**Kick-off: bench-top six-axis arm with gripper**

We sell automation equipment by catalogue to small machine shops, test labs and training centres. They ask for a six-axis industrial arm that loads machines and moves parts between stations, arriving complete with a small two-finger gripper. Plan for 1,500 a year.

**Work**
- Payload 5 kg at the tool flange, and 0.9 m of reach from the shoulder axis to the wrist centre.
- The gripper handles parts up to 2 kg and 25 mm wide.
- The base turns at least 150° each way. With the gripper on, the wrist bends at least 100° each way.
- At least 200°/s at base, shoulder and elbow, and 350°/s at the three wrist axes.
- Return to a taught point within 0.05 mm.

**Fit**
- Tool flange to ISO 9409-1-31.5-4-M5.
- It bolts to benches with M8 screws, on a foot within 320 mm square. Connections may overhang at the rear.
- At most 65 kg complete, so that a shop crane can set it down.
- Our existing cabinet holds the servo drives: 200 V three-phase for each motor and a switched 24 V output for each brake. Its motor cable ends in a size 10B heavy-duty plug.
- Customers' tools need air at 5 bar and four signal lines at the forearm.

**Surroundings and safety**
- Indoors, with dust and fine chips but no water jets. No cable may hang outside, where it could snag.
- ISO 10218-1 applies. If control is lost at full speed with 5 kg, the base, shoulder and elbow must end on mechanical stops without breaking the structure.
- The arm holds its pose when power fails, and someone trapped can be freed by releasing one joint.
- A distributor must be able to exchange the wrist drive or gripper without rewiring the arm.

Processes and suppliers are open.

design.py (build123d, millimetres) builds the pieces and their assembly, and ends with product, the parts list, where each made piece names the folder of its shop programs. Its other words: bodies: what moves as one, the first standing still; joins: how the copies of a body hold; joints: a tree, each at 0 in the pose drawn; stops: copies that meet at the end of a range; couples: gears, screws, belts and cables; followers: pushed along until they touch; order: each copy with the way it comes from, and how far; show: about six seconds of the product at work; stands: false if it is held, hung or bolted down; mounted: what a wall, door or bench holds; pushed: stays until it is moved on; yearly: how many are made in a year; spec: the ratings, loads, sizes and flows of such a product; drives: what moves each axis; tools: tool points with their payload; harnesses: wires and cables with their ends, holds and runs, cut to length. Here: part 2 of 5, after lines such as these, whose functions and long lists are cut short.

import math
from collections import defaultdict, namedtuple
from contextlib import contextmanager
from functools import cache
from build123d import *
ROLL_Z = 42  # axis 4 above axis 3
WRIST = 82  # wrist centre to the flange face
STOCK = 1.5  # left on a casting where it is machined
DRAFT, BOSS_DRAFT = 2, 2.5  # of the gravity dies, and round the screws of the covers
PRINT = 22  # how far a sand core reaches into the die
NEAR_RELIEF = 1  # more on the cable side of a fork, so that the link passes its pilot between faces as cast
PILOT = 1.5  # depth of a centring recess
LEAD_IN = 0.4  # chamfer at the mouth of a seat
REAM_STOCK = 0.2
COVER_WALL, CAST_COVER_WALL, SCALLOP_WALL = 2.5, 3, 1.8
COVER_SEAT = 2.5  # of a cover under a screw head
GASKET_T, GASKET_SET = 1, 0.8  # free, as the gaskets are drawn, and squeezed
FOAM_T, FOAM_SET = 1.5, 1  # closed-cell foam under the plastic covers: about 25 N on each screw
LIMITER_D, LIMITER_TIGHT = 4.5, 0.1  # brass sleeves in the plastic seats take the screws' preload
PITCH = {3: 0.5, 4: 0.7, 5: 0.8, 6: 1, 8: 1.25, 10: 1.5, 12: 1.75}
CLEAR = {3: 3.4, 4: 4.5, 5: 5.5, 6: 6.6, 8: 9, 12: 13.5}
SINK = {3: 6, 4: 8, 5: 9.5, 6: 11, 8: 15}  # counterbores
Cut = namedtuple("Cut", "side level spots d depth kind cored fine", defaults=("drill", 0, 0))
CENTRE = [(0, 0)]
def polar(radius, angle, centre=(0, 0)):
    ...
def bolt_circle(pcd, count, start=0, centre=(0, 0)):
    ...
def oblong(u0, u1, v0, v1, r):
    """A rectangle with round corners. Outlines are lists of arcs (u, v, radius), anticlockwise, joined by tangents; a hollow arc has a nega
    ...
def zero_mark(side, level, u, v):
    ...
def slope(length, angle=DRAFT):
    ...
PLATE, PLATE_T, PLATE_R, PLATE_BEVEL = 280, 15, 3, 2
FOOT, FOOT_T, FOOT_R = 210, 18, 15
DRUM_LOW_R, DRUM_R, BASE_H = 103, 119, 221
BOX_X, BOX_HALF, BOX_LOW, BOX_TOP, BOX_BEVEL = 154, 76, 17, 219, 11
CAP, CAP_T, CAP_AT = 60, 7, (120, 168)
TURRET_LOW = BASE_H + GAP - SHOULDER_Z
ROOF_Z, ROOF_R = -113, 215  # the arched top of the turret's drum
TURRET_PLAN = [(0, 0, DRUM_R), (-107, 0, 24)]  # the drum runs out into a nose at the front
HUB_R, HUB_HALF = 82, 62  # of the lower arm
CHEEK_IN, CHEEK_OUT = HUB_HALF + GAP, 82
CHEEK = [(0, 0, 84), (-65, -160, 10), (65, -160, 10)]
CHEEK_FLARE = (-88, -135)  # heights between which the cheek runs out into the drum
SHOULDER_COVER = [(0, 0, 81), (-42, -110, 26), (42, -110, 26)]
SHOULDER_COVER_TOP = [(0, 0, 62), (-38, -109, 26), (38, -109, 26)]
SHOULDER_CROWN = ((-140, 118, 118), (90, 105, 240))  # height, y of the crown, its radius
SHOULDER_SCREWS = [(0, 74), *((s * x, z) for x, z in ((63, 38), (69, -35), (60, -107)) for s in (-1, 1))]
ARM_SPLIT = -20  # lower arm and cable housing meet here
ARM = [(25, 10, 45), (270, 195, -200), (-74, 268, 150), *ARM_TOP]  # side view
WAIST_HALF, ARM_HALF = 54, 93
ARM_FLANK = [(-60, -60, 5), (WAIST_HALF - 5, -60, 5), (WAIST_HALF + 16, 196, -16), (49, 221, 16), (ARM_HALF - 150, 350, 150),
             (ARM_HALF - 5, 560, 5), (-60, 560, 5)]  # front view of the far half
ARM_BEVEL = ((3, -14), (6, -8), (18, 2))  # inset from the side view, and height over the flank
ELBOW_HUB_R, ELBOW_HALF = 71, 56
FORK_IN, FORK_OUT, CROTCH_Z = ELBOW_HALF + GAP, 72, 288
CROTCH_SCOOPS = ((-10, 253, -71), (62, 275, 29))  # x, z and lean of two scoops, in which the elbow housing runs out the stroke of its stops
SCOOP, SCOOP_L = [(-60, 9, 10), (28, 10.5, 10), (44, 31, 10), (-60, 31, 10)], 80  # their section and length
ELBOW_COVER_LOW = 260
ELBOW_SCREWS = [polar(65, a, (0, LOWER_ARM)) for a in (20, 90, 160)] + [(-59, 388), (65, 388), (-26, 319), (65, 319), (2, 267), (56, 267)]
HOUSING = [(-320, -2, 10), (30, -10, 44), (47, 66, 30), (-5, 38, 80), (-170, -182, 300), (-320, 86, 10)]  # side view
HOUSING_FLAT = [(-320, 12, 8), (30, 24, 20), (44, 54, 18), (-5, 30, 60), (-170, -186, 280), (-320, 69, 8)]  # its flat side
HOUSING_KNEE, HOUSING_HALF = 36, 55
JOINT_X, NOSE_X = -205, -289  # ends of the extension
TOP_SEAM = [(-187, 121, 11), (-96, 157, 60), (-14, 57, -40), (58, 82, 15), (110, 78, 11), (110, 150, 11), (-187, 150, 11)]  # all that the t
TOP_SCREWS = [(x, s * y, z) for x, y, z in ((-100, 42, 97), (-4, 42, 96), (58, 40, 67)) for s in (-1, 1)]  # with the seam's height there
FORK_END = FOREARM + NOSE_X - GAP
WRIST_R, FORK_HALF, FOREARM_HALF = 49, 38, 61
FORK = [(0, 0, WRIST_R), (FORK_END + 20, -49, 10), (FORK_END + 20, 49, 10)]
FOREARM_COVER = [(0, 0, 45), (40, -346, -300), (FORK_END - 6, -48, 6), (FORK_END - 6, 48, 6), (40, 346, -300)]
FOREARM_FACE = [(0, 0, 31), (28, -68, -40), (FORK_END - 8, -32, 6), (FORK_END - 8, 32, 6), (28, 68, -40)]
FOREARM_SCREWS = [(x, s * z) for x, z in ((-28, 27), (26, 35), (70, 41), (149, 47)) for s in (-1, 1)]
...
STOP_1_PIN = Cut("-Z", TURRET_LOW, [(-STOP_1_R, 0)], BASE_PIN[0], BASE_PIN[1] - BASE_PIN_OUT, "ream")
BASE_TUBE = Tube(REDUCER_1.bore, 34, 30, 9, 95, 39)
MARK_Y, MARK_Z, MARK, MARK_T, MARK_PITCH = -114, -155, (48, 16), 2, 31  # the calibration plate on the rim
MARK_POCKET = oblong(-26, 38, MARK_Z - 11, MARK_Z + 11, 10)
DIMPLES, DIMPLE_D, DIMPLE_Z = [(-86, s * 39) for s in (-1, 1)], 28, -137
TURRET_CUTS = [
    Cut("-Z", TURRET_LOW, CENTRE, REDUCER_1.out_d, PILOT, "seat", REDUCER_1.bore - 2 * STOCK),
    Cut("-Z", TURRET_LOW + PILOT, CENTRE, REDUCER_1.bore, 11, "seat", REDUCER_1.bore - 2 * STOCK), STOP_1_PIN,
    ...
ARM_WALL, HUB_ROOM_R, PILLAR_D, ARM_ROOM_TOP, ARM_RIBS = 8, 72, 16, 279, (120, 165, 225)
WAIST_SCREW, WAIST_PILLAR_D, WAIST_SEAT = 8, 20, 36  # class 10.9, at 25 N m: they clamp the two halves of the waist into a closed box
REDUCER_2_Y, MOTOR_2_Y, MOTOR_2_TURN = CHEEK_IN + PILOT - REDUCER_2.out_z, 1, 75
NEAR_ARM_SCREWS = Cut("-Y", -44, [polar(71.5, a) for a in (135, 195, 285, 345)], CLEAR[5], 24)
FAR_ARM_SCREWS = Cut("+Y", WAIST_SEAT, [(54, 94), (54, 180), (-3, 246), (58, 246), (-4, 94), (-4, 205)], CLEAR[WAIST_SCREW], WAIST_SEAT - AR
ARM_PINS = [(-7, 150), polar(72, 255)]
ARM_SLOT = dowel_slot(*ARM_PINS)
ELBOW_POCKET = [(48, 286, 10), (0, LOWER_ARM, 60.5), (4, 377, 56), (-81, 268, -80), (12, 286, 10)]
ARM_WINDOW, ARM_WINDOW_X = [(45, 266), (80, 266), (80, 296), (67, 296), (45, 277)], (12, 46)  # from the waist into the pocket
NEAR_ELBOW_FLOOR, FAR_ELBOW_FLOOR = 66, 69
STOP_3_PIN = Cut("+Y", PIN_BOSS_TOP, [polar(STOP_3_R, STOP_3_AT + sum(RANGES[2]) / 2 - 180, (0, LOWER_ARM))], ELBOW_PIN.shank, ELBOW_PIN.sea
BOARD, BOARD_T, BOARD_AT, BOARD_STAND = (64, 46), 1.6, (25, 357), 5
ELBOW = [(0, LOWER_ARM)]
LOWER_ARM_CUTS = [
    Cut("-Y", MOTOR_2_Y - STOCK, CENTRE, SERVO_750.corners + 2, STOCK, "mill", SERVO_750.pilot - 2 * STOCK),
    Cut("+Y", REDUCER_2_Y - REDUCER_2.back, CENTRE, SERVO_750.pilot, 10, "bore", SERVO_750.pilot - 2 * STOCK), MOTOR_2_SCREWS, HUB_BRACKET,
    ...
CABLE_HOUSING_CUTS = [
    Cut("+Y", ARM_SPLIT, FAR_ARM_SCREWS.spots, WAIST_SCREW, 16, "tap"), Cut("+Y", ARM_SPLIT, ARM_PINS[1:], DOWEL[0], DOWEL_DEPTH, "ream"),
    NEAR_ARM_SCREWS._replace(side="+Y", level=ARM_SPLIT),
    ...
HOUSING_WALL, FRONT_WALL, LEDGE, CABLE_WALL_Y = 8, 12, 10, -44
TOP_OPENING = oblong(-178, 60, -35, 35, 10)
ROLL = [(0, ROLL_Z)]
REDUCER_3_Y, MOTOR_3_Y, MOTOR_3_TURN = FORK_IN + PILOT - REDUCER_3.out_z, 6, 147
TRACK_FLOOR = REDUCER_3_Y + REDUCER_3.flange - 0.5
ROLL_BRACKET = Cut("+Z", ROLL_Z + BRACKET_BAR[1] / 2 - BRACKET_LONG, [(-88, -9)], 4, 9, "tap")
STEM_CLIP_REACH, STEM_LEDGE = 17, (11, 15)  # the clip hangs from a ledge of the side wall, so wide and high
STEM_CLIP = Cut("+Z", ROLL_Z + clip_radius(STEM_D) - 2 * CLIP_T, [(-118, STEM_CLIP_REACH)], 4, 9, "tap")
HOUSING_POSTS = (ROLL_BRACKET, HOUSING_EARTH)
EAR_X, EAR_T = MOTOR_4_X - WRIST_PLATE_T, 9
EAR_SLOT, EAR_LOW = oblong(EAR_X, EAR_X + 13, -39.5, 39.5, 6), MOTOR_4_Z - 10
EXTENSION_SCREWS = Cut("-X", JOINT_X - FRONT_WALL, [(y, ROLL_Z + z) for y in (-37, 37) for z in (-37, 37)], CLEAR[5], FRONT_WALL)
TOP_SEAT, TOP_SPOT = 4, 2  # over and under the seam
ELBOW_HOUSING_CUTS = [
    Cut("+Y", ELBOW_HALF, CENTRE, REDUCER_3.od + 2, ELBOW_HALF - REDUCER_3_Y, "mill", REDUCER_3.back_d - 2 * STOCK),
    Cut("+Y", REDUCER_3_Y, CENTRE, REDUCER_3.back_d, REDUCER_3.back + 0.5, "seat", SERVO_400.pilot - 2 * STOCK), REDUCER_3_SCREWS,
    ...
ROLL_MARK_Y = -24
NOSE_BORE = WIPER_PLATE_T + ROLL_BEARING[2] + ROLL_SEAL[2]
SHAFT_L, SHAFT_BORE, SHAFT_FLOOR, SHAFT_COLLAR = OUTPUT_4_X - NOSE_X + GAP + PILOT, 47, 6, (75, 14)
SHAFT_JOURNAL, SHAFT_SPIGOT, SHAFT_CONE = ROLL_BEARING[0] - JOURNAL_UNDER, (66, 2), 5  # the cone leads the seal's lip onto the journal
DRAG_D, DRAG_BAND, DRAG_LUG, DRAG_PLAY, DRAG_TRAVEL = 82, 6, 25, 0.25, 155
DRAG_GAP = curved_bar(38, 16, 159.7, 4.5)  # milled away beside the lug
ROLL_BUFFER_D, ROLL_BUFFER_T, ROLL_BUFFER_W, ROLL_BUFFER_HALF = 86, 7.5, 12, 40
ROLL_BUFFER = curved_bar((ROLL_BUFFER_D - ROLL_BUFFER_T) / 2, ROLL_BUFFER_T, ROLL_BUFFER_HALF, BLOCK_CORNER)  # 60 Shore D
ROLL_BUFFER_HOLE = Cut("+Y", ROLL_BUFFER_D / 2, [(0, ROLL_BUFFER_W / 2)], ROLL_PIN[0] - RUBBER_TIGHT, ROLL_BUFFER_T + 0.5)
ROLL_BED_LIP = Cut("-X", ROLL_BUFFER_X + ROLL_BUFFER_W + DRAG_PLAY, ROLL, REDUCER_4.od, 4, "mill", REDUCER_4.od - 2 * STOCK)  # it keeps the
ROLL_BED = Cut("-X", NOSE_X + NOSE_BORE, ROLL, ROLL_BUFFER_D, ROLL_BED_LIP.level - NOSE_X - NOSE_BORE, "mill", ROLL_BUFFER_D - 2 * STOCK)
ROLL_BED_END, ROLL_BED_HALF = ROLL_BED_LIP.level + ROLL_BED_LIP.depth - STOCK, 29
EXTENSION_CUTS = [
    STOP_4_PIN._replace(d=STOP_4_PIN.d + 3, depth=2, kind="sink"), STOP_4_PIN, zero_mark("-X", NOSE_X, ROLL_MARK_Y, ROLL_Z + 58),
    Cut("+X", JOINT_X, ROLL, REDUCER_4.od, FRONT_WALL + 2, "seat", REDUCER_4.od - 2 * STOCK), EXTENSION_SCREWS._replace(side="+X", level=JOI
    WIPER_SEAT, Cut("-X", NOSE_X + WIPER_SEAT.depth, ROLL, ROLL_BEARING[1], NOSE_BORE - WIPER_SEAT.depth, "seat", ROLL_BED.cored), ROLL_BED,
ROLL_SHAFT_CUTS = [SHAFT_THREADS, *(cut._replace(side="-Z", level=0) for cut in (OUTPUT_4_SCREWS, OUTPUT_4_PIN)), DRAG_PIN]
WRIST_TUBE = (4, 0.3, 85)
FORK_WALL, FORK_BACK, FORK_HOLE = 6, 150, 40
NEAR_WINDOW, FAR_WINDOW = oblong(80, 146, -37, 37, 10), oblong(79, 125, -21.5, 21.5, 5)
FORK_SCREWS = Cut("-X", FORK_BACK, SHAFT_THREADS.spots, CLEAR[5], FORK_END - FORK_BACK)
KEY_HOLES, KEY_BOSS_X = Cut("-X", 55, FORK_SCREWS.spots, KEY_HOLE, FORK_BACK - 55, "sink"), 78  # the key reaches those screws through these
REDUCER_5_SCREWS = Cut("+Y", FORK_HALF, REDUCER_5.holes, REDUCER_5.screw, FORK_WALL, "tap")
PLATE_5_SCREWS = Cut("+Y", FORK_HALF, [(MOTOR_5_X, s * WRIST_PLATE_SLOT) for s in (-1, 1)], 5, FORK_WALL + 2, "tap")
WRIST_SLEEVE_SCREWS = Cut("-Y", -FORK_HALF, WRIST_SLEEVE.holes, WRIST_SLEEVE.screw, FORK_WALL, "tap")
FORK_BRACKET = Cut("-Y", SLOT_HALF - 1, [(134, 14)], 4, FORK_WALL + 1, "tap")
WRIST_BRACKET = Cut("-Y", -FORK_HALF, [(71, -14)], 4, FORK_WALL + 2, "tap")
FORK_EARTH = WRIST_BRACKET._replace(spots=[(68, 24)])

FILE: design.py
FOREARM_COVER_SCREWS = [Cut(side, s * FORK_HALF, FOREARM_SCREWS, 3, FORK_WALL, "tap") for side, s in (("-Y", -1), ("+Y", 1))]
BUTTON_HOLE = Cut("+Z", BUTTON_PAD_Z, [(BUTTON_X, 0)], 12, 14, "tap", fine=1)
OUTLET_Z = -50  # the user's socket and air port lie sunk in the underside
USER_HOLE, AIR_PORT = Cut("-Z", OUTLET_Z, [(106, -12)], 10, 7, "tap", fine=0.75), Cut("-Z", OUTLET_Z, BUTTON_HOLE.spots, 5, 10, "tap")
AIR_SEAT = Cut("+Z", OUTLET_Z + AIR_PORT.depth + STOCK, AIR_PORT.spots, 10.5, STOCK, "spot")  # for the fitting's sealing washer, faced through the button's hole
FORK_CUTS = [
    Cut("+Y", FORK_HALF, CENTRE, REDUCER_5.body, FORK_WALL + 1, "seat", REDUCER_5.body - 2 * STOCK), REDUCER_5_SCREWS, PLATE_5_SCREWS,
    FORK_BRACKET._replace(side="+Y", level=FORK_HALF, depth=FORK_WALL + 2),
    Cut("+Y", -SLOT_HALF, CENTRE, WRIST_SLEEVE.pilot_d, FORK_WALL, "bore", WRIST_SLEEVE.pilot_d - 2 * STOCK),
    Cut("-Y", -FORK_HALF, CENTRE, WRIST_SLEEVE.pilot_d, 1, "seat", WRIST_SLEEVE.pilot_d - 2 * STOCK), WRIST_SLEEVE_SCREWS, WRIST_BRACKET, FORK_EARTH,
    Cut("-Y", FORK_BRACKET.level - 1, FORK_BRACKET.spots, BRACKET_SEAT - 2, 1, "sink"), *FOREARM_COVER_SCREWS,
    Cut("+X", FORK_END, CENTRE, SHAFT_SPIGOT[0], PILOT, "seat", FORK_HOLE), FORK_SCREWS._replace(side="+X", level=FORK_END, depth=FORK_SCREWS.depth + STOCK),
    KEY_HOLES, BUTTON_HOLE, zero_mark("+Z", 56.8, FORK_END - 7, ROLL_MARK_Y), zero_mark("-Z", -47.2, 0, SLOT_HALF + 2),
    Cut("-Z", OUTLET_Z - 7, USER_HOLE.spots + AIR_PORT.spots, 15, 7, "sink"), USER_HOLE, AIR_PORT, AIR_SEAT]
TILT_POCKET, TILT_POCKET_END = oblong(-21, 21, -21, 21, 6), 29
MOTOR_6_X = TILT_NOSE + REDUCER_6.back
MOTOR_6_ROOM, MOTOR_6_ROOM_END = oblong(-22, 22, -22, 22, 6), MOTOR_6_X + SERVO_50.flange + 1  # milled round the motor's flange
OUTPUT_5_SCREWS = Cut("-Y", 24.5, REDUCER_5.threads, CLEAR[REDUCER_5.out_screw], 5)
OUTPUT_5_PIN = pin_hole(REDUCER_5, OUTPUT_5_SCREWS)
REDUCER_6_SCREWS = Cut("-X", MOTOR_6_X, REDUCER_6.holes, 3, 9, "tap")
TILT_EARTH = Cut("-X", TILT_POCKET_END + 1, CENTRE, 4, 6.3, "tap")  # behind the slip ring
TILT_CUTS = [
    Cut("-X", TILT_POCKET_END, CENTRE, 34, TILT_EARTH.level - TILT_POCKET_END, "mill"), TILT_EARTH,
    Cut("+Y", TILT_HALF, CENTRE, REDUCER_5.out_d, PILOT, "seat"), *(cut._replace(side="+Y", level=TILT_HALF - PILOT, depth=9) for cut in (OUTPUT_5_SCREWS, OUTPUT_5_PIN)),
    Cut("-Y", -TILT_HALF, CENTRE, WRIST_BEARING[1], WRIST_BEARING[2], "seat", WRIST_THROAT), Cut("-Y", 21, CENTRE, 30, OUTPUT_5_SCREWS.level - 21, "mill"),
    Cut("-X", TILT_NOSE, CENTRE, REDUCER_6.back_d, REDUCER_6.back, "seat", 42), REDUCER_6_SCREWS, zero_mark("+Y", TILT_HALF, 0, -39.6)]
OUTPUT_6_X = TILT_NOSE - REDUCER_6.out_z
FLANGE_D, FLANGE_T, FLANGE_RECESS, FLANGE_PCD = 40, WRIST + OUTPUT_6_X, (20, 4), 31.5  # ISO 9409-1-31.5-4-M5
TOOL_THREADS = Cut("+Z", FLANGE_T, bolt_circle(FLANGE_PCD, 4, 45), 5, FLANGE_T, "tap")
TOOL_PIN = Cut("+Z", FLANGE_T, [(FLANGE_PCD / 2, 0)], TOOL_DOWEL[0], FLANGE_T, "ream")
FLANGE_SCREWS = Cut("+Z", FLANGE_T - 3.5, FLANGE_HOLES, CLEAR[3], FLANGE_T - 3.5)
OUTPUT_6_PIN, FLANGE_MARK = pin_hole(REDUCER_6, TOOL_PIN), -30
FLANGE_CUTS = [TOOL_THREADS, TOOL_PIN, OUTPUT_6_PIN, Cut("+Z", FLANGE_T, FLANGE_HOLES, SINK[3], 3.5, "sink"), FLANGE_SCREWS,
               zero_mark("+Z", FLANGE_T, *polar(FLANGE_D / 2 - 0.3, FLANGE_MARK))]
ADAPTER_D, ADAPTER_T, ADAPTER_SPIGOT, ADAPTER_BORE = 86, 9, 3, 14
GRIPPER, GRIPPER_FOOT = (72, 30, 34), (50, 46, 4)
ADAPTER_SCREWS = Cut("+Z", 3.8, TOOL_THREADS.spots, CLEAR[5], 3.8)
GRIPPER_SCREWS = Cut("+Z", ADAPTER_T, [(x, y) for x in (-20, 20) for y in (-19, 19)], 3, ADAPTER_T, "tap")
ADAPTER_CUTS = [Cut("+Z", ADAPTER_T, TOOL_THREADS.spots, SINK[5], ADAPTER_T - ADAPTER_SCREWS.level, "sink"), ADAPTER_SCREWS, GRIPPER_SCREWS,
                TOOL_PIN._replace(level=ADAPTER_T, d=TOOL_PIN.d + 0.05, depth=ADAPTER_T)]  # a slip fit
JAW_AT, JAW, JAW_TOP, JAW_OPEN, JAW_HOLES = 23, (16, 12), 41, 2, [(-4, 0), (4, 0)]
FINGER_GAP, FINGER_W, FINGER_SEAT = 24, 16, 6
GRIP = FINGER_GAP / 2 - JAW_AT  # the gripping face, from the middle of the jaw
FINGER_PAD, FINGER_PADS, FINGER_FACE = (10, 2), [(0, 14), (0, 26)], GRIP + 0.5  # two rubber pads lie sunk in each finger
WHITE_FINGER = [(FINGER_FACE + 1, 1, 1), (16, 1, 1), (-25, 14, 40), (5, 36, 3), (FINGER_FACE + 2, 37, 2)]
METAL_FINGER = [(FINGER_FACE + 1, 1, 1), (12, 1, 1), (6, 32, 3), (FINGER_FACE + 2, 33, 2)]
PAD_SEATS = Cut("-X", FINGER_FACE, FINGER_PADS, FINGER_PAD[0], GRIP + FINGER_PAD[1] - FINGER_FACE, "sink")
SHROUD_SCREWS = [(0, -11.5), (0, 11.5)]
RACK, PINION_D, GRIPPER_MOTOR = (20, 24), 8, (20, 6, 17)
JAW_THREADS, SHROUD_THREADS = Cut("+Z", JAW_TOP, JAW_HOLES, 3, 7, "tap"), Cut("+Z", GRIPPER[2], SHROUD_SCREWS, 3, 7, "tap")

# ---------------------------------------------------------------- Bought fittings
WASHERS = {4: (9, 4.3, 0.8), 5: (10, 5.3, 1), 6: (12, 6.4, 1.6), 8: (16, 8.4, 1.6), 12: (24, 13, 2.5)}  # ISO 7089; 300 HV under the reducers' screws
BUTTON_FLANGE, BUTTON_NECK, BUTTON_KNOB = (25, 7), (8, 12), (13, 6.5)  # diameter and height
BUTTON_BACK, BUTTON_STROKE = 16, 1.5
POWER_HOUSING, SOCKET_BACK, USER_BACK, PANEL_NUT = (4, 24), 10, 8, 3
POWER_CONTACTS = [(4 * u - 10, 7 * v - 21) for v in range(7) for u in range(6)]  # a row for each motor; the earth contact stands apart and mates first
POWER_EARTH, LINK_POLES, TOOL_POLES, USER_POLES, GRIPPER_PLUG = (0, 28), 12, 9, 5, "JST SH 4"
HOSE_D, FITTING_H, FITTING_THREAD = 4, 13, 3.5
HOLE_PLUG, DECK_PLUG, AIR_PLUG_THREAD = (11, 8), (6, 6), 3
STANDOFF_STUD, STANDOFF_THREAD = 6, Cut("+Z", BOARD_STAND, CENTRE, 3, 4)
LIMITERS = {"Cover limiter": FOAM_SET + COVER_SEAT, "Shroud limiter": COVER_SEAT}
MOTOR_6_SCREWS = Cut("-Z", -REDUCER_6.back, motor_holes(SERVO_50), SERVO_50.screw, RING_6_THREAD, "tap")
SHAFT_ENDS = {REDUCER_2.kind: MOTOR_2_Y + SERVO_750.shaft - REDUCER_2_Y, REDUCER_3.kind: MOTOR_3_Y + SERVO_400.shaft - REDUCER_3_Y,
              REDUCER_6.kind: SERVO_50.shaft - REDUCER_6.back}  # over the reducer's flange
TIE_LUG, MOTOR_LEAD = (8, 2, 4), 4.2  # motor 6's leads leave by two grommets, so far from its end, and are tied to a lug beside them


# ---------------------------------------------------------------- Sketches and features
def point(axis, level, u=0, v=0):
    """The place (u, v) in the plane that crosses the axis at that level."""
    return Vector({"X": (level, u, v), "Y": (u, level, v), "Z": (u, v, level)}[axis[-1]])


def way(side):
    return point(side, -1 if side[0] == "-" else 1)


def arcs_of(arcs, inset=0):
    """Start, middle, end, centre and radius of each arc of an outline."""
    arcs = [(u, v, r - inset) for u, v, r in arcs]
    normals = [math.degrees(math.atan2(b[1] - a[1], b[0] - a[0]) - math.acos((a[2] - b[2]) / math.dist(a[:2], b[:2])))
               for a, b in zip(arcs, arcs[1:] + arcs[:1])]
    found = []
    for (u, v, r), enter, leave in zip(arcs, normals[-1:] + normals, normals):
        sweep = (leave - enter) % 360 if r > 0 else -((enter - leave) % 360)
        found.append((*(polar(r, enter + sweep * t, (u, v)) for t in (0, 0.5, 1)), (u, v), r))
    return found


def outline(arcs, level, inset=0, axis="Y"):
    """The sketch of an outline."""
    bends = [[point(axis, level, *p) for p in arc[:3]] for arc in arcs_of(arcs, inset)]
    edges = []
    for bend, following in zip(bends, bends[1:] + bends[:1]):
        edges += [Edge.make_three_point_arc(*bend), Edge.make_line(bend[2], following[0])]
    return Face(Wire(edges))


def between(first, second, share):
    return [tuple(p + (q - p) * share for p, q in zip(a, b)) for a, b in zip(first, second)]


def pad(arcs, start, end, inset=0, axis="Y", mode=Mode.ADD):
    """Extrudes an outline between two levels."""
    extrude(outline(arcs, start, inset, axis), amount=abs(end - start), dir=point(axis, end - start).normalized(), mode=mode)


def drafted_pad(arcs, half, mode=Mode.ADD):
    """Extrudes an outline to both sides of the parting at y = 0, with draft."""
    loft([outline(arcs, y, slope(abs(y))) for y in (-half, 0, half)], ruled=True, mode=mode)


def spin(profile, axis="Z", centre=(0, 0), mode=Mode.ADD):
    """Revolves a half section, given as (radius, level) corners."""
    section = Face(Wire.make_polygon([point(axis, level, centre[0] + r, centre[1]) for r, level in profile]))
    revolve(section, Axis(point(axis, 0, *centre), way(axis)), mode=mode)


def rods(axis, d, start, end, spots=CENTRE, mode=Mode.ADD, taper=0):
    """Round bosses or holes between two levels; with taper they narrow toward the end."""
    planes = [Plane(point(axis, start, *p), z_dir=point(axis, end - start)) for p in spots]
    length = abs(end - start)
    add([Solid.make_cone(d / 2, d / 2 - slope(length, taper), length, p) if taper else Solid.make_cylinder(d / 2, length, p) for p in planes], mode=mode)


def block(x0, x1, y0, y1, z0, z1, mode=Mode.ADD):
    with Locations(((x0 + x1) / 2, (y0 + y1) / 2, (z0 + z1) / 2)):
        Box(abs(x1 - x0), abs(y1 - y0), abs(z1 - z0), mode=mode)


def face_off(side, level):
    """Takes away all that stands beyond a machined face."""
    with Locations(Plane(point(side, level), z_dir=way(side))):
        Box(1400, 1400, 700, align=(Align.CENTER, Align.CENTER, Align.MIN), mode=Mode.SUBTRACT)


def edges_at(part, axis, *levels):
    """The edges that lie in the planes at those levels."""
    return [e for e in part.edges() if any(all(abs((e @ t).dot(way(axis)) - level) < 1e-3 for t in (0, 0.4, 1)) for level in levels)]


def pitch_of(cut):
    return cut.fine or PITCH.get(cut.d)


def core_depth(cut):
    """The drill goes three pitches past a thread, and a little past a reamer."""
    return cut.depth + (3 * pitch_of(cut) if cut.kind == "tap" else 1)


def machine(cuts):
    """Drills, taps and bores; seats get their lead-in."""
    for cut in cuts:
        r = cut.d / 2
        wall = [(r, 0), (r, cut.depth)]
        if cut.kind == "tap":
            wall += [(r - pitch_of(cut) / 2, cut.depth), (r - pitch_of(cut) / 2, core_depth(cut))]
        if cut.kind == "ream":
            wall += [(r - REAM_STOCK / 2, cut.depth), (r - REAM_STOCK / 2, core_depth(cut))]
        if cut.kind == "seat":
            wall = [(r + LEAD_IN, 0), (r, LEAD_IN), (r, cut.depth)]
        section = [(0, 0), (r, 0), (0, cut.depth)] if cut.kind == "mark" else [(0, 0), *wall, (0, wall[-1][1])]
        tool = Solid.revolve(Face(Wire.make_polygon([(x, 0, -z) for x, z in section])), 360, Axis.Z)
        add([at * tool for at in mouths(cut)], mode=Mode.SUBTRACT)


def stand(side, level, spot=(0, 0), toward=0):
    """A place on a face: z points out of it, and x lies at that angle in its plane."""
    return Plane(point(side, level, *spot), x_dir=point(side, 0, *polar(1, toward)), z_dir=way(side)).location


def mouths(cut, lift=0):
    """The places at a pattern's holes, lifted out of them by so much."""
    return [stand(cut.side, cut.level, spot) * Pos(0, 0, lift) for spot in cut.spots]


# ---------------------------------------------------------------- Skins: the outer solids that castings and covers are cut from
@cache
def base_form():
    with BuildPart() as form:
        pad(oblong(-FOOT / 2 - 1, FOOT / 2 + 1, -FOOT / 2, FOOT / 2, FOOT_R), -10, 30, axis="Z")
        drafted_pad(oblong(-FOOT / 2 - 0.5, FOOT / 2 + 0.5, -20, FOOT_T + 5, 6), FOOT / 2 + 1, Mode.INTERSECT)
        spin([(0, 5), (DRUM_LOW_R - 1, 5), (DRUM_R + 1, BASE_H + 13), (0, BASE_H + 13)])
        side = oblong(40, BOX_X + STOCK + 3, BOX_LOW, BOX_TOP, 6)
        flat = oblong(43, BOX_X + STOCK, BOX_LOW + 3, BOX_TOP - BOX_BEVEL - 2, 4)
        knee = BOX_HALF - BOX_BEVEL
        loft([outline(flat, -BOX_HALF), *(outline(side, y, slope(abs(y))) for y in (-knee, 0, knee)), outline(flat, BOX_HALF)], ruled=True)
        drafted_pad(oblong(-200, 200, -STOCK - 4, BASE_H + STOCK + 4, 10), DRUM_R + 5, Mode.INTERSECT)
    return form.part


@cache
def turret_roof():
    reach = DRUM_R + 4
    with BuildPart() as roof:
        spin([(0, -reach), (ROOF_R - slope(reach), -reach), (ROOF_R, 0), (ROOF_R - slope(reach), reach), (0, reach)], "Y", (0, ROOF_Z - ROOF_R))
        for seat in SHOULDER_PADS:
            extrude(seat * outline(SHOULDER_PAD, 0, axis="Z"), amount=40, dir=(0, 0, -1))
    return roof.part


@cache
def turret_form():
    with BuildPart() as cheek:
        loft([outline(CHEEK, y, slope(y - CHEEK_IN)) for y in (CHEEK_IN, DRUM_R + 5)])
        flare = [(0, 100), (CHEEK_OUT + STOCK, 100), (CHEEK_OUT + STOCK, CHEEK_FLARE[0]), (CHEEK_OUT + 18, CHEEK_FLARE[1]), (CHEEK_OUT + 18, -200), (0, -200)]
        extrude(Face(Wire.make_polygon([point("X", 0, *p) for p in flare])), amount=100, both=True, mode=Mode.INTERSECT)
    with BuildPart() as form:
        reach = DRUM_R + 5
        add(turret_roof())
        add([cheek.part, cheek.part.mirror(Plane.XZ)])
        pad(TURRET_PLAN, -200, 100, axis="Z", mode=Mode.INTERSECT)
        drafted_pad(oblong(-200, 200, TURRET_LOW - STOCK - 4, 200, 10), reach, Mode.INTERSECT)
    return form.part

def shoulder_dome(wall=0):
    """The shoulder cover as a solid, or with wall the room in it. Its face carries on the turret's drum."""
    rim = CHEEK_OUT + GASKET_SET
    with BuildPart() as dome:
        loft([outline(between(SHOULDER_COVER, SHOULDER_COVER_TOP, share), y, wall) for y, share in ((rim - 1, 0), (rim + 18, 0.36), (rim + 37, 1))])
        loft([Face(Wire.make_circle(r - wall, Plane((0, y - r, z), x_dir=(0, -1, 0), z_dir=(0, 0, 1)))) for z, y, r in SHOULDER_CROWN], mode=Mode.INTERSECT)
    return dome.part


def flank_at(z):
    """Half the width of the lower arm at a height."""
    bends = arcs_of(ARM_FLANK)[1:-1]
    for (start, _, end, (y, middle), r), (following, *_) in zip(bends, bends[1:]):
        if z <= end[1]:
            return y + math.copysign(math.sqrt(r * r - (z - middle) ** 2), r)
        if z <= following[1]:
            return end[0] + (following[0] - end[0]) * (z - end[1]) / (following[1] - end[1])


def arm_line(inset, level):
    """The lower arm's side view, carried to y = level(z)."""
    edges = []
    for edge, full in zip(outline(ARM, 0, inset).edges(), outline(ARM, 0).edges()):
        steps = max(4, round(full.length / 7))
        spots = [edge @ (k / steps) for k in range(steps + 1)]
        edges.append(Edge.make_spline([(p.X, level(p.Z), p.Z) for p in spots], parameters=list(range(steps + 1))))
    return Wire(edges)


@cache
def arm_skin(start, wall=0):
    """One side of the lower arm from the level start outward, with its elbow cover; with wall, the room in it."""
    lines = [arm_line(wall, lambda z: start),
             *(arm_line(inset + wall, lambda z: flank_at(z) + rise - 0.5 * wall) for inset, rise in ARM_BEVEL),
             arm_line(ARM_BEVEL[-1][0] + wall + 1, lambda z: ARM_HALF + 10)]
    with BuildPart() as skin:
        add(Solid.make_loft(lines, ruled=True))
        pad(ARM_FLANK, -120, 120, wall, "X", Mode.INTERSECT)
    return skin.part


@cache
def housing_skin(wall=0):
    """Elbow housing, extension and top cover as one solid; with wall, the room in it."""
    knee = between(HOUSING, HOUSING_FLAT, 0.07)
    levels = [(HOUSING_FLAT, wall - HOUSING_HALF, 0.5), (knee, 0.4 * wall - HOUSING_KNEE, 1), (HOUSING, 0, 1)]
    levels += [(arcs, -y, share) for arcs, y, share in levels[1::-1]]
    with BuildPart() as skin:
        loft([outline(arcs, y, wall * share) for arcs, y, share in levels], ruled=True)
        face_off("-X", NOSE_X - 10)
        fillet(edges_at(skin, "Y", levels[1][1], levels[3][1]), 18 - wall)
        fillet([e for e in edges_at(skin, "Y", levels[0][1], levels[4][1]) if e.center().X > NOSE_X], 10 - wall)
    return skin.part


@cache
def fork_form():
    with BuildPart() as form:
        half, knee = FORK_HALF + STOCK, FORK_HALF - 8
        loft([outline(FORK, y, inset) for y, inset in ((-half, 4), (-knee, 1.2), (0, 0), (knee, 1.2), (half, 4))], ruled=True)
        drafted_pad(oblong(-100, FORK_END + STOCK + 1.5, -100, 100, 10), half + 1, Mode.INTERSECT)
        fillet(edges_at(form, "Y", -knee, knee), 30)
        with BuildPart():
            rods("Z", BUTTON_PAD + 8, BUTTON_PAD_Z - 10, BUTTON_PAD_Z + 2 * STOCK, [(BUTTON_X, 0)], taper=20)
            drafted_pad(oblong(0, 200, 0, BUTTON_PAD_Z + STOCK + 0.5, 10), half, Mode.INTERSECT)
    return form.part


def forearm_dome(wall=0):
    rim = FORK_HALF + FOAM_SET
    with BuildPart() as dome:
        levels = ((rim - 1, 0, 1), (rim + 11 - 0.6 * wall, 0.36, 0.85), (FOREARM_HALF - wall, 1, 0.55))
        loft([outline(between(FOREARM_COVER, FOREARM_FACE, share), y, wall * inset) for y, share, inset in levels])
    return dome.part


@cache
def tilt_form():
    half = TILT_HALF + STOCK
    with BuildPart() as form:
        spin([(0, -half), (TILT_R - slope(half), -half), (TILT_R, 0), (TILT_R - slope(half), half), (0, half)], "Y")
        rods("X", TILT_NOSE_D, -5, TILT_NOSE - 5)
        drafted_pad(oblong(TILT_NOSE - STOCK - 1, 100, -100, 100, 10), half + 1, Mode.INTERSECT)
    return form.part


# ---------------------------------------------------------------- Castings: the form less its sand cores, then machined
# They come from the foundry in temper T6. Ribs and bosses inside lack their fillets
def radial_ribs(angles, inner, low, high):
    for angle in angles:
        with Locations(Rot(0, 0, angle)):
            block(inner, DRUM_R, -RIB_T / 2, RIB_T / 2, low, high, Mode.SUBTRACT)


@cache
def base_core():
    with BuildPart() as core:
        pad(oblong(50, BOX_X - 10, BASE_WALL - BOX_HALF, BOX_HALF - BASE_WALL, 6), BOX_LOW + 11, BOX_TOP - 13, axis="Z")
        rods("Z", 2 * DRUM_R - 6, DECK_Z - DECK_T, BASE_H, mode=Mode.SUBTRACT)
        ribs, hole, low, high = BOTTOM_OPENING / 2 + 1, REDUCER_1.back_d / 2 - STOCK, DECK_Z - DECK_T, DECK_Z + STOCK
        spin([(0, -PRINT), (BOTTOM_OPENING / 2, -PRINT), (BOTTOM_OPENING / 2, FOOT_T + 4), (DRUM_LOW_R - BASE_WALL + 1, FOOT_T + 8), (WELL_R, low - 5), (WELL_R - 5, low),
              (hole, low), (hole, high), (WELL_R - 3, high), (WELL_R, high + 3), (WELL_R, BASE_H + PRINT), (0, BASE_H + PRINT)])
        pad(PANEL_OPENING, BOX_X - 15, BOX_X + PRINT, axis="X")
        rods("Z", 16, BASE_PLATE_SCREWS.level - STOCK, low, BASE_PLATE_SCREWS.spots, Mode.SUBTRACT)  # posts of the motor plate
        for abutment in ABUTMENTS:
            pad(abutment, DECK_Z, DECK_Z + BUFFER_H - 1, axis="Z", mode=Mode.SUBTRACT)
        (y, z), half = BASE_EARTH.spots[0], EARTH_BOSS / 2
        pad(oblong(y - half, y + half, z - half, z + 22, 4), BASE_EARTH.level - EARTH_BOSS, BASE_EARTH.level + STOCK, axis="X", mode=Mode.SUBTRACT)
        with BuildPart(mode=Mode.SUBTRACT):
            for z in BASE_HOOPS:
                spin([(ribs + 1, z), (DRUM_R, z), (DRUM_R, z + RIB_T), (ribs + 1, z + RIB_T)])
            face_off("+X", polar(ribs, BASE_RIBS[0])[0])
        radial_ribs(BASE_RIBS, ribs, FOOT_T, low)
    return core.part


def make_base():
    with BuildPart() as base:
        add(base_form())
        add(base_core(), mode=Mode.SUBTRACT)
        face_off("-Z", 0)
        face_off("+Z", BASE_H)
        face_off("+X", BOX_X)
        pad(BUFFER_BED, DECK_Z, BASE_H, axis="Z", mode=Mode.SUBTRACT)
        pad(FOOT_SLOT, 0, DOWEL_DEPTH, axis="Z", mode=Mode.SUBTRACT)
        machine([FOOT_SEATS, *BASE_CUTS])
    return base.part


@cache
def turret_core():
    with BuildPart() as core:
        pad(oblong(-150, 150, 20 - DRUM_R, DRUM_R - 20, 5), TURRET_FLOOR + STOCK, 0, axis="Z")
        rods("Z", 2 * (DRUM_R - 10), TURRET_LOW, 0, mode=Mode.INTERSECT)
        rods("Y", 2 * (ROOF_R - TURRET_WALL - 2), -DRUM_R, DRUM_R, [(0, ROOF_Z - ROOF_R)], Mode.INTERSECT)
        for s in (-1, 1):
            block(-DRUM_R, DRUM_R, s * CHEEK_IN, s * DRUM_R, CABLE_WAY[0][1] + 1, 0, Mode.SUBTRACT)  # roots of the cheeks
        for seat, end in zip(SHOULDER_PADS, FEED_RIB_ENDS):
            x = round(seat.position.X)
            block(x - FEED_RIB_W / 2, x + FEED_RIB_W / 2, FEED_RIB_START, end, FEED_RIB_LOW, 0, Mode.SUBTRACT)
        rods("Z", END_CAP[0] + 2 * TURRET_WALL, END_CAP_Z - END_CAP_SEAT, 0, mode=Mode.SUBTRACT)
        rods("Z", DIMPLE_D + 10, DIMPLE_Z - 6, 0, DIMPLES, Mode.SUBTRACT)
        rods("Z", 2 * BASE_PIN[0] + 2, TURRET_LOW, 0, STOP_1_PIN.spots, Mode.SUBTRACT)
        radial_ribs(TURRET_RIBS, END_CAP[0] / 2, TURRET_LOW, 0)
        rods("Z", END_CAP[0] - 2 * END_CAP_SEAT, END_CAP_Z - 10, ROOF_Z + 10)
        rods("Z", REDUCER_1.bore - 2 * STOCK, TURRET_LOW - PRINT, TURRET_FLOOR + 5)
        extrude(Face(Wire.make_polygon([point("X", 0, *p) for p in CABLE_WAY])), amount=CABLE_WAY_HALF, both=True)
        pad(SHOULDER_COVER, -NEAR_FLOOR - STOCK, -DRUM_R - 5, CHEEK_RIM)
        pad(SHOULDER_COVER, FAR_FLOOR + STOCK, DRUM_R + 5, CHEEK_RIM)
        rods("Y", SHOULDER_SLEEVE.pilot_d - 2 * STOCK, -CHEEK_OUT, 0)
        with BuildPart():  # between the cheeks
            block(-100, 100, -CHEEK_IN - NEAR_RELIEF, CHEEK_IN, TURRET_LOW, HUB_R + PRINT)
            add(turret_roof(), mode=Mode.SUBTRACT)
    return core.part


def make_turret():
    with BuildPart() as turret:
        add(turret_form())
        add(turret_core(), mode=Mode.SUBTRACT)
        face_off("-Z", TURRET_LOW)
        for s in (-1, 1):
            pad(SHOULDER_SEAT, s * CHEEK_OUT, s * (DRUM_R + 1), mode=Mode.SUBTRACT)
        pad(MARK_POCKET, MARK_Y, -DRUM_R - 1, mode=Mode.SUBTRACT)
        machine(TURRET_CUTS)
        with Locations(*SHOULDER_PADS):
            machine([SHOULDER_PAD_SCREWS])
    return turret.part


def crotch_scoops(wall=0, mode=Mode.ADD):
    for x, z, lean in CROTCH_SCOOPS:
        extrude(Pos(x, 0, z) * Rot(0, lean, 0) * outline(SCOOP, 0, -wall, "X"), amount=SCOOP_L / 2, both=True, mode=mode)


def fork_slot(start, inner=FORK_IN):
    """The gap for the elbow housing, on one side."""
    with BuildPart() as slot:
        pad([(start - 10, CROTCH_Z + 5, 8), (inner - 8, CROTCH_Z + 9, 8), (inner - 8, 600, 8), (start - 10, 600, 8)], -150, 150, axis="X")
        crotch_scoops()
    return slot.part


def arm_half(start, inner=FORK_IN):
    """The form of one side of the lower arm, drawn toward +y from the level start."""
    end = HUB_HALF + STOCK
    with BuildPart() as form:
        add(arm_skin(start))
        spin([(0, start), (HUB_R, start), (HUB_R - 2.5, end), (0, end)], "Y")
        add(fork_slot(start, inner), mode=Mode.SUBTRACT)
        block(-120, 120, FORK_OUT + STOCK, 120, ELBOW_COVER_LOW + 1, 600, Mode.SUBTRACT)
    return form.part


def arm_room(start, hub_end, floor, rib_edge):
    """The room in that side: the waist, the hub as far as hub_end, and the pocket under the elbow cover."""
    with BuildPart() as room:
        add(arm_skin(start - PRINT, ARM_WALL))
        block(-120, 120, -120, FORK_OUT - 9, 30, ARM_ROOM_TOP, Mode.INTERSECT)
        crotch_scoops(ARM_WALL, Mode.SUBTRACT)
        rods("Y", 2 * HUB_R - 6, hub_end, 120, mode=Mode.SUBTRACT)
        rods("Y", 2 * HUB_ROOM_R, start - PRINT, hub_end)
        rods("Y", PILLAR_D, -120, 120, NEAR_ARM_SCREWS.spots + ARM_PINS, Mode.SUBTRACT)
        rods("Y", WAIST_PILLAR_D, -120, 120, FAR_ARM_SCREWS.spots, Mode.SUBTRACT)
        for z in ARM_RIBS:
            block(-120, 120, rib_edge, 120, z - RIB_T / 2, z + RIB_T / 2, Mode.SUBTRACT)
        extrude(Face(Wire.make_polygon([point("X", ARM_WINDOW_X[0], *p) for p in ARM_WINDOW])), amount=ARM_WINDOW_X[1] - ARM_WINDOW_X[0], dir=(1, 0, 0))
        pad(ELBOW_POCKET, floor + STOCK, FORK_OUT + PRINT, STOCK)
    return room.part


@cache
def lower_arm_form():
    with BuildPart() as form:
        add(arm_half(ARM_SPLIT - STOCK))
        rods("Y", PIN_BOSS_D + 4, FORK_OUT, PIN_BOSS_TOP + 2 * STOCK, STOP_3_PIN.spots)  # the core gives this boss its shape
    return form.part


@cache
def lower_arm_core():
    pilot, spigot, flange = (d / 2 - STOCK for d in (SERVO_750.pilot, REDUCER_2.back_d, REDUCER_2.od + 2))
    back, seat = REDUCER_2_Y - REDUCER_2.back + 1, REDUCER_2_Y + STOCK
    with BuildPart() as core:
        add(arm_room(ARM_SPLIT, MOTOR_2_Y - STOCK, FAR_ELBOW_FLOOR, 0))
        for x, _, z in STRIKES:
            block(x - STRIKE_WALL, x + STRIKE_WALL, ARM_SPLIT - STOCK, 120, z - 25, z + 18, Mode.SUBTRACT)
        rods("Y", PIN_BOSS_D, FAR_ELBOW_FLOOR, PIN_BOSS_TOP + STOCK, STOP_3_PIN.spots, Mode.SUBTRACT)
        spin([(0, -5), (pilot, -5), (pilot, back), (spigot, back), (spigot, seat), (flange, seat), (flange, HUB_HALF + PRINT), (0, HUB_HALF + PRINT)], "Y")
    return core.part


def make_lower_arm():
    with BuildPart() as arm:
        add(lower_arm_form())
        add(lower_arm_core(), mode=Mode.SUBTRACT)
        face_off("-Y", ARM_SPLIT)
        with BuildPart(mode=Mode.SUBTRACT):  # the rim is faced round the boss of the stop pin
            block(-120, 120, FORK_OUT, 120, ELBOW_COVER_LOW - 0.5, 600)
            rods("Y", PIN_BOSS_D + 2, FORK_OUT - 1, PIN_BOSS_TOP, STOP_3_PIN.spots, Mode.SUBTRACT)
        machine(LOWER_ARM_CUTS)
    return arm.part


@cache
def cable_housing_form():
    return arm_half(-ARM_SPLIT - STOCK, FORK_IN + NEAR_RELIEF).mirror(Plane.XZ)


@cache
def cable_housing_core():
    with BuildPart() as core:
        add(arm_room(-ARM_SPLIT, HUB_HALF - 13, NEAR_ELBOW_FLOOR, WAIST_HALF - 2 * ARM_WALL).mirror(Plane.XZ))
        rods("Y", SHOULDER_THROAT, ARM_SPLIT, -HUB_HALF - PRINT)
        rods("Y", ELBOW_SLEEVE.pilot_d - 2 * STOCK, 10 - FORK_IN, -FORK_OUT, ELBOW)
    return core.part


def make_cable_housing():
    with BuildPart() as housing:
        add(cable_housing_form())
        add(cable_housing_core(), mode=Mode.SUBTRACT)
        face_off("+Y", ARM_SPLIT)
        block(-120, 120, -FORK_OUT, -120, ELBOW_COVER_LOW - 0.5, 600, Mode.SUBTRACT)
        pad(ELBOW_POCKET, -NEAR_ELBOW_FLOOR, -FORK_OUT, mode=Mode.SUBTRACT)
        pad(ARM_SLOT, ARM_SPLIT, ARM_SPLIT - DOWEL_DEPTH, mode=Mode.SUBTRACT)
        machine(CABLE_HOUSING_CUTS)
    return housing.part


@cache
def elbow_housing_form():
    half = ELBOW_HALF + STOCK
    with BuildPart() as form:
        add(housing_skin())
        spin([(0, -half), (ELBOW_HUB_R - slope(half), -half), (ELBOW_HUB_R, 0), (ELBOW_HUB_R - slope(half), half), (0, half)], "Y")
        drafted_pad(oblong(JOINT_X - STOCK - slope(half), 200, -200, 200, 10), half + 1, Mode.INTERSECT)
        loft([outline(TOP_SEAM, y, 1 - GASKET_SET + slope(half - abs(y))) for y in (-half, 0, half)], ruled=True, mode=Mode.SUBTRACT)
    return form.part


@cache
def elbow_housing_core():
    pilot, spigot, flange = (d / 2 - STOCK for d in (SERVO_400.pilot, REDUCER_3.back_d, REDUCER_3.od + 2))
    web, back, seat = MOTOR_3_Y - STOCK, REDUCER_3_Y - REDUCER_3.back + 1, REDUCER_3_Y + STOCK
    with BuildPart() as core:
        add(housing_skin(HOUSING_WALL))
        face_off("-X", JOINT_X + FRONT_WALL)
        pad(TOP_SEAM, -60, 60, -LEDGE, mode=Mode.SUBTRACT)  # ledge of the top cover
        pad(TOP_OPENING, 45, 118 + PRINT, axis="Z")
        rods("Y", 2 * ELBOW_HUB_R - 16, CABLE_WALL_Y, web)
        rods("Y", 2 * ELBOW_HUB_R - 14, web, 60, mode=Mode.SUBTRACT)  # barrel of reducer 3
        rods("Y", TRACK_D + 2 * PIN_WALL, TRACK_FLOOR - PIN_WALL, 60, mode=Mode.SUBTRACT)
        rods("Y", 2 * ELBOW_HUB_R - 8, -60, CABLE_WALL_Y, mode=Mode.SUBTRACT)  # seat of the bearing
        rods("Y", ELBOW_THROAT, -ELBOW_HALF - PRINT, 0)
        spin([(0, 0), (pilot, 0), (pilot, back), (spigot, back), (spigot, seat), (flange, seat), (flange, ELBOW_HALF + PRINT), (0, ELBOW_HALF + PRINT)], "Y")
        pad(TRACK, TRACK_FLOOR + STOCK, ELBOW_HALF + PRINT, STOCK)
        rods("X", REDUCER_4.back_d - 2 * STOCK, JOINT_X - PRINT, JOINT_X + 20, ROLL)
        for s in (-1, 1):
            block(EAR_X - EAR_T, EAR_X + STOCK, s * (WRIST_PLATE_SLOT - 5.5), s * 60, EAR_LOW, EAR_LOW + 21, Mode.SUBTRACT)  # ears of the motor plate
        for x, y, z in TOP_SCREWS:
            rods("Z", 12, z - 20, z - 2, [(x, y)], Mode.SUBTRACT)
        (x, y), (wide, high) = STEM_CLIP.spots[0], STEM_LEDGE
        block(x - wide / 2, x + wide / 2, y - wide / 2, 60, STEM_CLIP.level - high, STEM_CLIP.level, Mode.SUBTRACT)
        for post in HOUSING_POSTS:
            rods("Z", 19 if post is ROLL_BRACKET else 14, -60, post.level + STOCK, post.spots, Mode.SUBTRACT)
    return core.part


def make_elbow_housing():
    with BuildPart() as housing:
        add(elbow_housing_form())
        add(elbow_housing_core(), mode=Mode.SUBTRACT)
        face_off("+Y", ELBOW_HALF)
        face_off("-Y", -ELBOW_HALF)
        face_off("-X", JOINT_X)
        pad(TOP_SEAM, -60, 60, -GASKET_SET, mode=Mode.SUBTRACT)
        pad(EAR_SLOT, EAR_LOW - 1, 130, axis="Z", mode=Mode.SUBTRACT)
        pad(TRACK, TRACK_FLOOR, ELBOW_HALF, mode=Mode.SUBTRACT)
        machine(ELBOW_HOUSING_CUTS)
    return housing.part


@cache
def extension_form():
    over = STOCK + slope(HOUSING_HALF)
    with BuildPart() as form:
        add(housing_skin())
        drafted_pad(oblong(NOSE_X - over, JOINT_X + over, -200, 200, 10), HOUSING_HALF + 1, Mode.INTERSECT)
    return form.part


@cache
def extension_core():
    with BuildPart() as core:
        add(housing_skin(HOUSING_WALL))
        block(NOSE_X + NOSE_BORE + 3, EXTENSION_SCREWS.level - STOCK, -60, 60, -60, 150, Mode.INTERSECT)
        block(NOSE_X, ROLL_BED_END, -ROLL_BED_HALF, ROLL_BED_HALF, -60, ROLL_Z, Mode.SUBTRACT)  # bed of the buffer
        rods("X", REDUCER_4.od - 2 * STOCK, NOSE_X, JOINT_X + PRINT, ROLL)
        rods("X", ROLL_BED.cored, NOSE_X - PRINT, ROLL_BED_LIP.level - STOCK, ROLL)
    return core.part


def make_extension():
    with BuildPart() as extension:
        add(extension_form())
        add(extension_core(), mode=Mode.SUBTRACT)
        face_off("+X", JOINT_X)
        face_off("-X", NOSE_X)
        machine(EXTENSION_CUTS)
    return extension.part


@cache
def fork_core():
    inner, far = SLOT_HALF - 2, FORK_HALF + PRINT
    with BuildPart() as core:
        pad(FORK, -inner, inner, FORK_WALL + 0.5)
        face_off("+X", FORK_BACK - STOCK)
        pad(WRIST_SLOT, -far, far, -FORK_WALL, mode=Mode.SUBTRACT)
        block(90, FORK_BACK, -far, 0, -60, OUTLET_Z + USER_HOLE.depth, Mode.SUBTRACT)  # pad of the user's socket
        rods("Z", AIR_SEAT.d + 14, OUTLET_Z - 3, AIR_SEAT.level, AIR_SEAT.spots, Mode.SUBTRACT, taper=20)
        rods("X", KEY_HOLES.d + 6, KEY_HOLES.level, KEY_BOSS_X, KEY_HOLES.spots, Mode.SUBTRACT)
        pad(WRIST_SLOT, -SLOT_HALF, SLOT_HALF)
        pad(NEAR_WINDOW, 0, -far)
        pad(FAR_WINDOW, 0, far)
        rods("X", FORK_HOLE, FORK_BACK - 10, FORK_END + PRINT)
        rods("Y", REDUCER_5.body - 2 * STOCK, 0, far)
        rods("Y", WRIST_SLEEVE.pilot_d - 2 * STOCK, 0, -far)
    return core.part


def make_forearm_fork():
    with BuildPart() as fork:
        add(fork_form())
        add(fork_core(), mode=Mode.SUBTRACT)
        face_off("+Y", FORK_HALF)
        face_off("-Y", -FORK_HALF)
        face_off("+X", FORK_END)
        face_off("+Z", BUTTON_PAD_Z)
        machine(FORK_CUTS)
    return fork.part


@cache
def tilt_core():
    with BuildPart() as core:
        pad(TILT_POCKET, TILT_NOSE - PRINT, TILT_POCKET_END, axis="X")
        rods("Y", WRIST_THROAT, 0, -TILT_HALF - PRINT)
    return core.part

def make_tilt_body():
    with BuildPart() as body:
        add(tilt_form())
        add(tilt_core(), mode=Mode.SUBTRACT)
        face_off("+Y", TILT_HALF)
        face_off("-Y", -TILT_HALF)
        face_off("-X", TILT_NOSE)
        pad(MOTOR_6_ROOM, TILT_NOSE, MOTOR_6_ROOM_END, axis="X", mode=Mode.SUBTRACT)
        machine(TILT_CUTS)
    return body.part


# ---------------------------------------------------------------- Moulded covers
def scallop(spot, angle, screw):
    r = SINK[screw] / 2
    return [(*spot, r), (*polar(24, angle, spot), r + 2)]


def sink(arcs, axis, floor, wall=0):
    """Cuts a recess that widens from its floor outward."""
    loft([outline(arcs, floor + h, -wall - slope(h, BOSS_DRAFT), axis) for h in (0, 45)], mode=Mode.SUBTRACT)


def dished(outside, inside, rim, spots, screw, hole=None):
    """A cover that lies on y = rim: the outer solid less its room. Each screw sits in a scallop that opens to the edge."""
    with BuildPart() as cover:
        add(outside)
        face_off("-Y", rim)
        edge = Wire(edges_at(cover, "Y", rim))
        outward = [edge.closest_points(point("Y", rim, *p))[0] - point("Y", rim, *p) for p in spots]
        scallops = [scallop(p, math.degrees(math.atan2(out.Z, out.X)), screw) for p, out in zip(spots, outward)]
        with BuildPart(mode=Mode.SUBTRACT):
            add(inside)
            for arcs in scallops:
                sink(arcs, "Y", rim - 2, SCALLOP_WALL)
        for arcs in scallops:
            sink(arcs, "Y", rim + COVER_SEAT)
        rods("Y", hole or CLEAR[screw], rim - 1, rim + 5, spots, Mode.SUBTRACT)
    return cover.part


def make_shoulder_cover():
    return dished(shoulder_dome(), shoulder_dome(CAST_COVER_WALL), CHEEK_OUT + GASKET_SET, SHOULDER_SCREWS, 4)


@cache
def make_far_elbow_cover():
    solids = []
    for wall in (0, CAST_COVER_WALL):
        with BuildPart() as solid:
            add(arm_skin(-ARM_SPLIT - STOCK, wall))
            low = ELBOW_COVER_LOW + wall
            loft([outline(oblong(-120, 120, low, 600, 5), y, slope(y - FORK_OUT)) for y in (FORK_OUT, 120)], mode=Mode.INTERSECT)
        solids.append(solid.part)
    return dished(*solids, FORK_OUT + GASKET_SET, ELBOW_SCREWS, 4)


def make_near_elbow_cover():
    with BuildPart() as cover:
        add(make_far_elbow_cover())
        mirror(about=Plane.XZ, mode=Mode.REPLACE)
    return cover.part


def make_forearm_cover():
    return dished(forearm_dome(), forearm_dome(COVER_WALL), FORK_HALF + FOAM_SET, FOREARM_SCREWS, 3, LIMITER_D - LIMITER_TIGHT)


def make_top_cover():
    scallops = [(scallop((x, y), math.copysign(90, y), 4), z) for x, y, z in TOP_SCREWS]
    with BuildPart() as cover:
        add(housing_skin())
        pad(TOP_SEAM, -60, 60, mode=Mode.INTERSECT)
        with BuildPart(mode=Mode.SUBTRACT):
            add(housing_skin(CAST_COVER_WALL))
            for arcs, z in scallops:
                sink(arcs, "Z", z - 6, SCALLOP_WALL)
        for arcs, z in scallops:
            sink(arcs, "Z", z + TOP_SEAT)
            rods("Z", CLEAR[4], z - 5, z + 10, [arcs[0][:2]], Mode.SUBTRACT)
    return cover.part


def make_top_gasket():
    with BuildPart() as gasket:
        pad(TOP_SEAM, -60, 60, -GASKET_SET)
        pad(TOP_SEAM, -60, 60, GASKET_T - GASKET_SET, mode=Mode.SUBTRACT)
        add(housing_skin(), mode=Mode.INTERSECT)
        pad(TOP_OPENING, 45, 130, axis="Z", mode=Mode.SUBTRACT)
        rods("Z", CLEAR[4], 45, 130, [(x, y) for x, y, _ in TOP_SCREWS], Mode.SUBTRACT)
    return gasket.part


def make_service_cap():
    square = oblong(-CAP / 2, CAP / 2, -CAP / 2, CAP / 2, 6)
    with BuildPart() as cap:
        loft([outline(square, z, slope(z), "Z") for z in (0, CAP_T)])
        fillet(edges_at(cap, "Z", CAP_T), 3)
        loft([outline(square, z, COVER_WALL + slope(z), "Z") for z in (0, CAP_T - COVER_WALL)], mode=Mode.SUBTRACT)
        r, tip = (CAP_SEAT.d + RUBBER_TIGHT) / 2, 0.3 - CAP_SEAT.depth
        spin([(r - 2.2, tip), (r - 0.8, tip), (r, tip + 0.8), (r + 0.2, CAP_T - 1), (r - 2.4, CAP_T - 1)])  # plug
    return cap.part


def make_shroud():
    """Drawn in the gripper's frame, as its front lies on the gripper."""
    low, top = (-x - WRIST - ADAPTER_T for x in (SHROUD_BACK, SHROUD_FRONT))
    r, reach = SHROUD_D / 2, JAW_AT + JAW[0] / 2 + JAW_OPEN + 1
    with BuildPart() as shroud:
        for wall, mode in ((0, Mode.ADD), (COVER_WALL, Mode.SUBTRACT)):
            with BuildPart(mode=mode) as cup:
                rods("Z", 2 * (r - wall), low, top - wall, taper=1.2)
                fillet(edges_at(cup, "Z", top - wall), 4 - wall)
        rods("Z", SINK[3] + 3, GRIPPER[2], top - 1, SHROUD_SCREWS, taper=-2)
        rods("Z", SINK[3], GRIPPER[2] + COVER_SEAT, top, SHROUD_SCREWS, Mode.SUBTRACT, -1)
        rods("Z", LIMITER_D - LIMITER_TIGHT, GRIPPER[2], top, SHROUD_SCREWS, Mode.SUBTRACT)
        pad(oblong(-reach, reach, -JAW[1] / 2 - 0.6, JAW[1] / 2 + 0.6, 1), GRIPPER[2], top, axis="Z", mode=Mode.SUBTRACT)
    return shroud.part


# ---------------------------------------------------------------- Milled pieces
def make_mounting_plate():
    with BuildPart() as plate:
        pad(oblong(-PLATE / 2, PLATE / 2, -PLATE / 2, PLATE / 2, PLATE_R), 0, PLATE_T, axis="Z")
        chamfer(edges_at(plate, "Z", PLATE_T), PLATE_BEVEL)
        machine(PLATE_CUTS)
    return plate.part


def make_stop_post():
    with BuildPart() as post:
        pad(POST, 0, BUFFER_H, axis="Z")
        pad(POST_LUG, BUFFER_H, POST_H, axis="Z")
        machine([POST_HOLLOWS])
    return post.part


def make_stop_buffer():
    return flat(BUFFER, BUFFER_H, windows=[POST_WINDOW])


def make_shoulder_stop_pad():
    return flat(SHOULDER_PAD, SHOULDER_PAD_T, cuts=SHOULDER_PAD_CUTS)


def make_elbow_stop_block():
    with BuildPart() as part:
        pad(BLOCK, 0, BLOCK_H, axis="Z")
        pad(KEYWAY, KEYWAY_FLOOR, TRACK_D / 2, mode=Mode.SUBTRACT)
        for notch in BLOCK_NOTCHES:
            pad(notch, BLOCK_SEAT, BLOCK_H, axis="Z", mode=Mode.SUBTRACT)
        machine([BLOCK_SCREWS])
    return part.part


def make_stop_pad():
    return flat(STOP_PAD, PAD_SIDE, cuts=[PAD_HOLLOW])


def make_roll_stop_buffer():
    return flat(ROLL_BUFFER, ROLL_BUFFER_W, cuts=[ROLL_BUFFER_HOLE])


def finger_cuts(shape):
    top = max(v + r for _, v, r in shape[-2:])
    return [Cut("+Z", top, JAW_HOLES, SINK[3], top - FINGER_SEAT, "sink"), Cut("+Z", FINGER_SEAT, JAW_HOLES, CLEAR[3], FINGER_SEAT), PAD_SEATS]


def finger(shape):
    with BuildPart() as part:
        pad(shape, -FINGER_W / 2, FINGER_W / 2)
        machine(finger_cuts(shape))
    return part.part


def make_white_finger():
    return finger(WHITE_FINGER)


def make_metal_finger():
    return finger(METAL_FINGER)


# ---------------------------------------------------------------- Turned pieces: outside and inside as (diameter, z), both from the bottom up
def turned(outside, inside, cuts=()):
    with BuildPart() as part:
        spin([(d / 2, z) for d, z in outside + inside[::-1]])
        machine(cuts)
    return part.part


def sleeve_shape(sleeve):
    pilot, c = sleeve.pilot_d - sleeve.play, LEAD_IN
    outside = [(sleeve.flange_d, -SLEEVE_FLANGE), (sleeve.flange_d, 0), (pilot, 0), (pilot, sleeve.pilot - c), (pilot - 2 * c, sleeve.pilot),
               (sleeve.journal, sleeve.pilot), (sleeve.journal, sleeve.length - 1), (sleeve.journal - 1, sleeve.length)]
    inside = [(sleeve.bore + 3, -SLEEVE_FLANGE), (sleeve.bore, 1.5 - SLEEVE_FLANGE), (sleeve.bore, sleeve.length - 0.5), (sleeve.bore + 1, sleeve.length)]
    return outside, inside, [Cut("-Z", -SLEEVE_FLANGE, sleeve.holes, CLEAR[sleeve.screw], SLEEVE_FLANGE)]


def make_shoulder_sleeve():
    return turned(*sleeve_shape(SHOULDER_SLEEVE))


def make_elbow_sleeve():
    return turned(*sleeve_shape(ELBOW_SLEEVE))


def make_wrist_sleeve():
    return turned(*sleeve_shape(WRIST_SLEEVE))


def roll_shaft_shape():
    (collar, shoulder), spigot, neck, recess, c = SHAFT_COLLAR, SHAFT_SPIGOT[0] - PLAY, SHAFT_L - SHAFT_SPIGOT[1], REDUCER_4.out_d, LEAD_IN
    rim, step = CASSETTE_RIM[0] + 0.5, SHAFT_L - CASSETTE_RIM[1]
    outside = [(collar, -PILOT), (collar, shoulder), (SHAFT_JOURNAL, shoulder), (SHAFT_JOURNAL, neck - SHAFT_CONE), (spigot, neck), (spigot, SHAFT_L - c), (spigot - 2 * c, SHAFT_L)]
    inside = [(recess + 2 * c, -PILOT), (recess, c - PILOT), (recess, 0), (REDUCER_4.bore, 0),
              (REDUCER_4.bore, SHAFT_FLOOR), (SHAFT_BORE, SHAFT_FLOOR), (SHAFT_BORE, step), (rim, step), (rim, SHAFT_L)]
    return outside, inside, ROLL_SHAFT_CUTS


def make_roll_shaft():
    return turned(*roll_shaft_shape())


def make_drag_ring():
    with BuildPart() as ring:
        add(turned(*tube_shape(DRAG_D, ROLL_BEARING[0] + DRAG_PLAY, DRAG_LUG)))
        pad(DRAG_GAP, DRAG_BAND, DRAG_LUG, axis="Z", mode=Mode.SUBTRACT)
    return ring.part


def guard_tube_shape(head, d, bore, head_l, length, collar):
    """It lines the reducer's spinning bore. Its head is pressed into the link, and its collar is shut in."""
    tight = head + PLASTIC_TIGHT
    outside = [(collar, 0), (collar, TUBE_COLLAR), (tight, TUBE_COLLAR), (tight, head_l - 1), (d, head_l), (d, length)]
    return outside, [(bore + 2, 0), (bore, 1), (bore, length - 0.5), (bore + 1, length)]


def make_base_guard_tube():
    return turned(*guard_tube_shape(*BASE_TUBE))


def tube_shape(d, bore, length):
    return [(d, 0), (d, length)], [(bore, 0), (bore, length)]


def make_wrist_guard_tube():
    d, wall, length = WRIST_TUBE
    return turned(*tube_shape(d, d - 2 * wall, length))
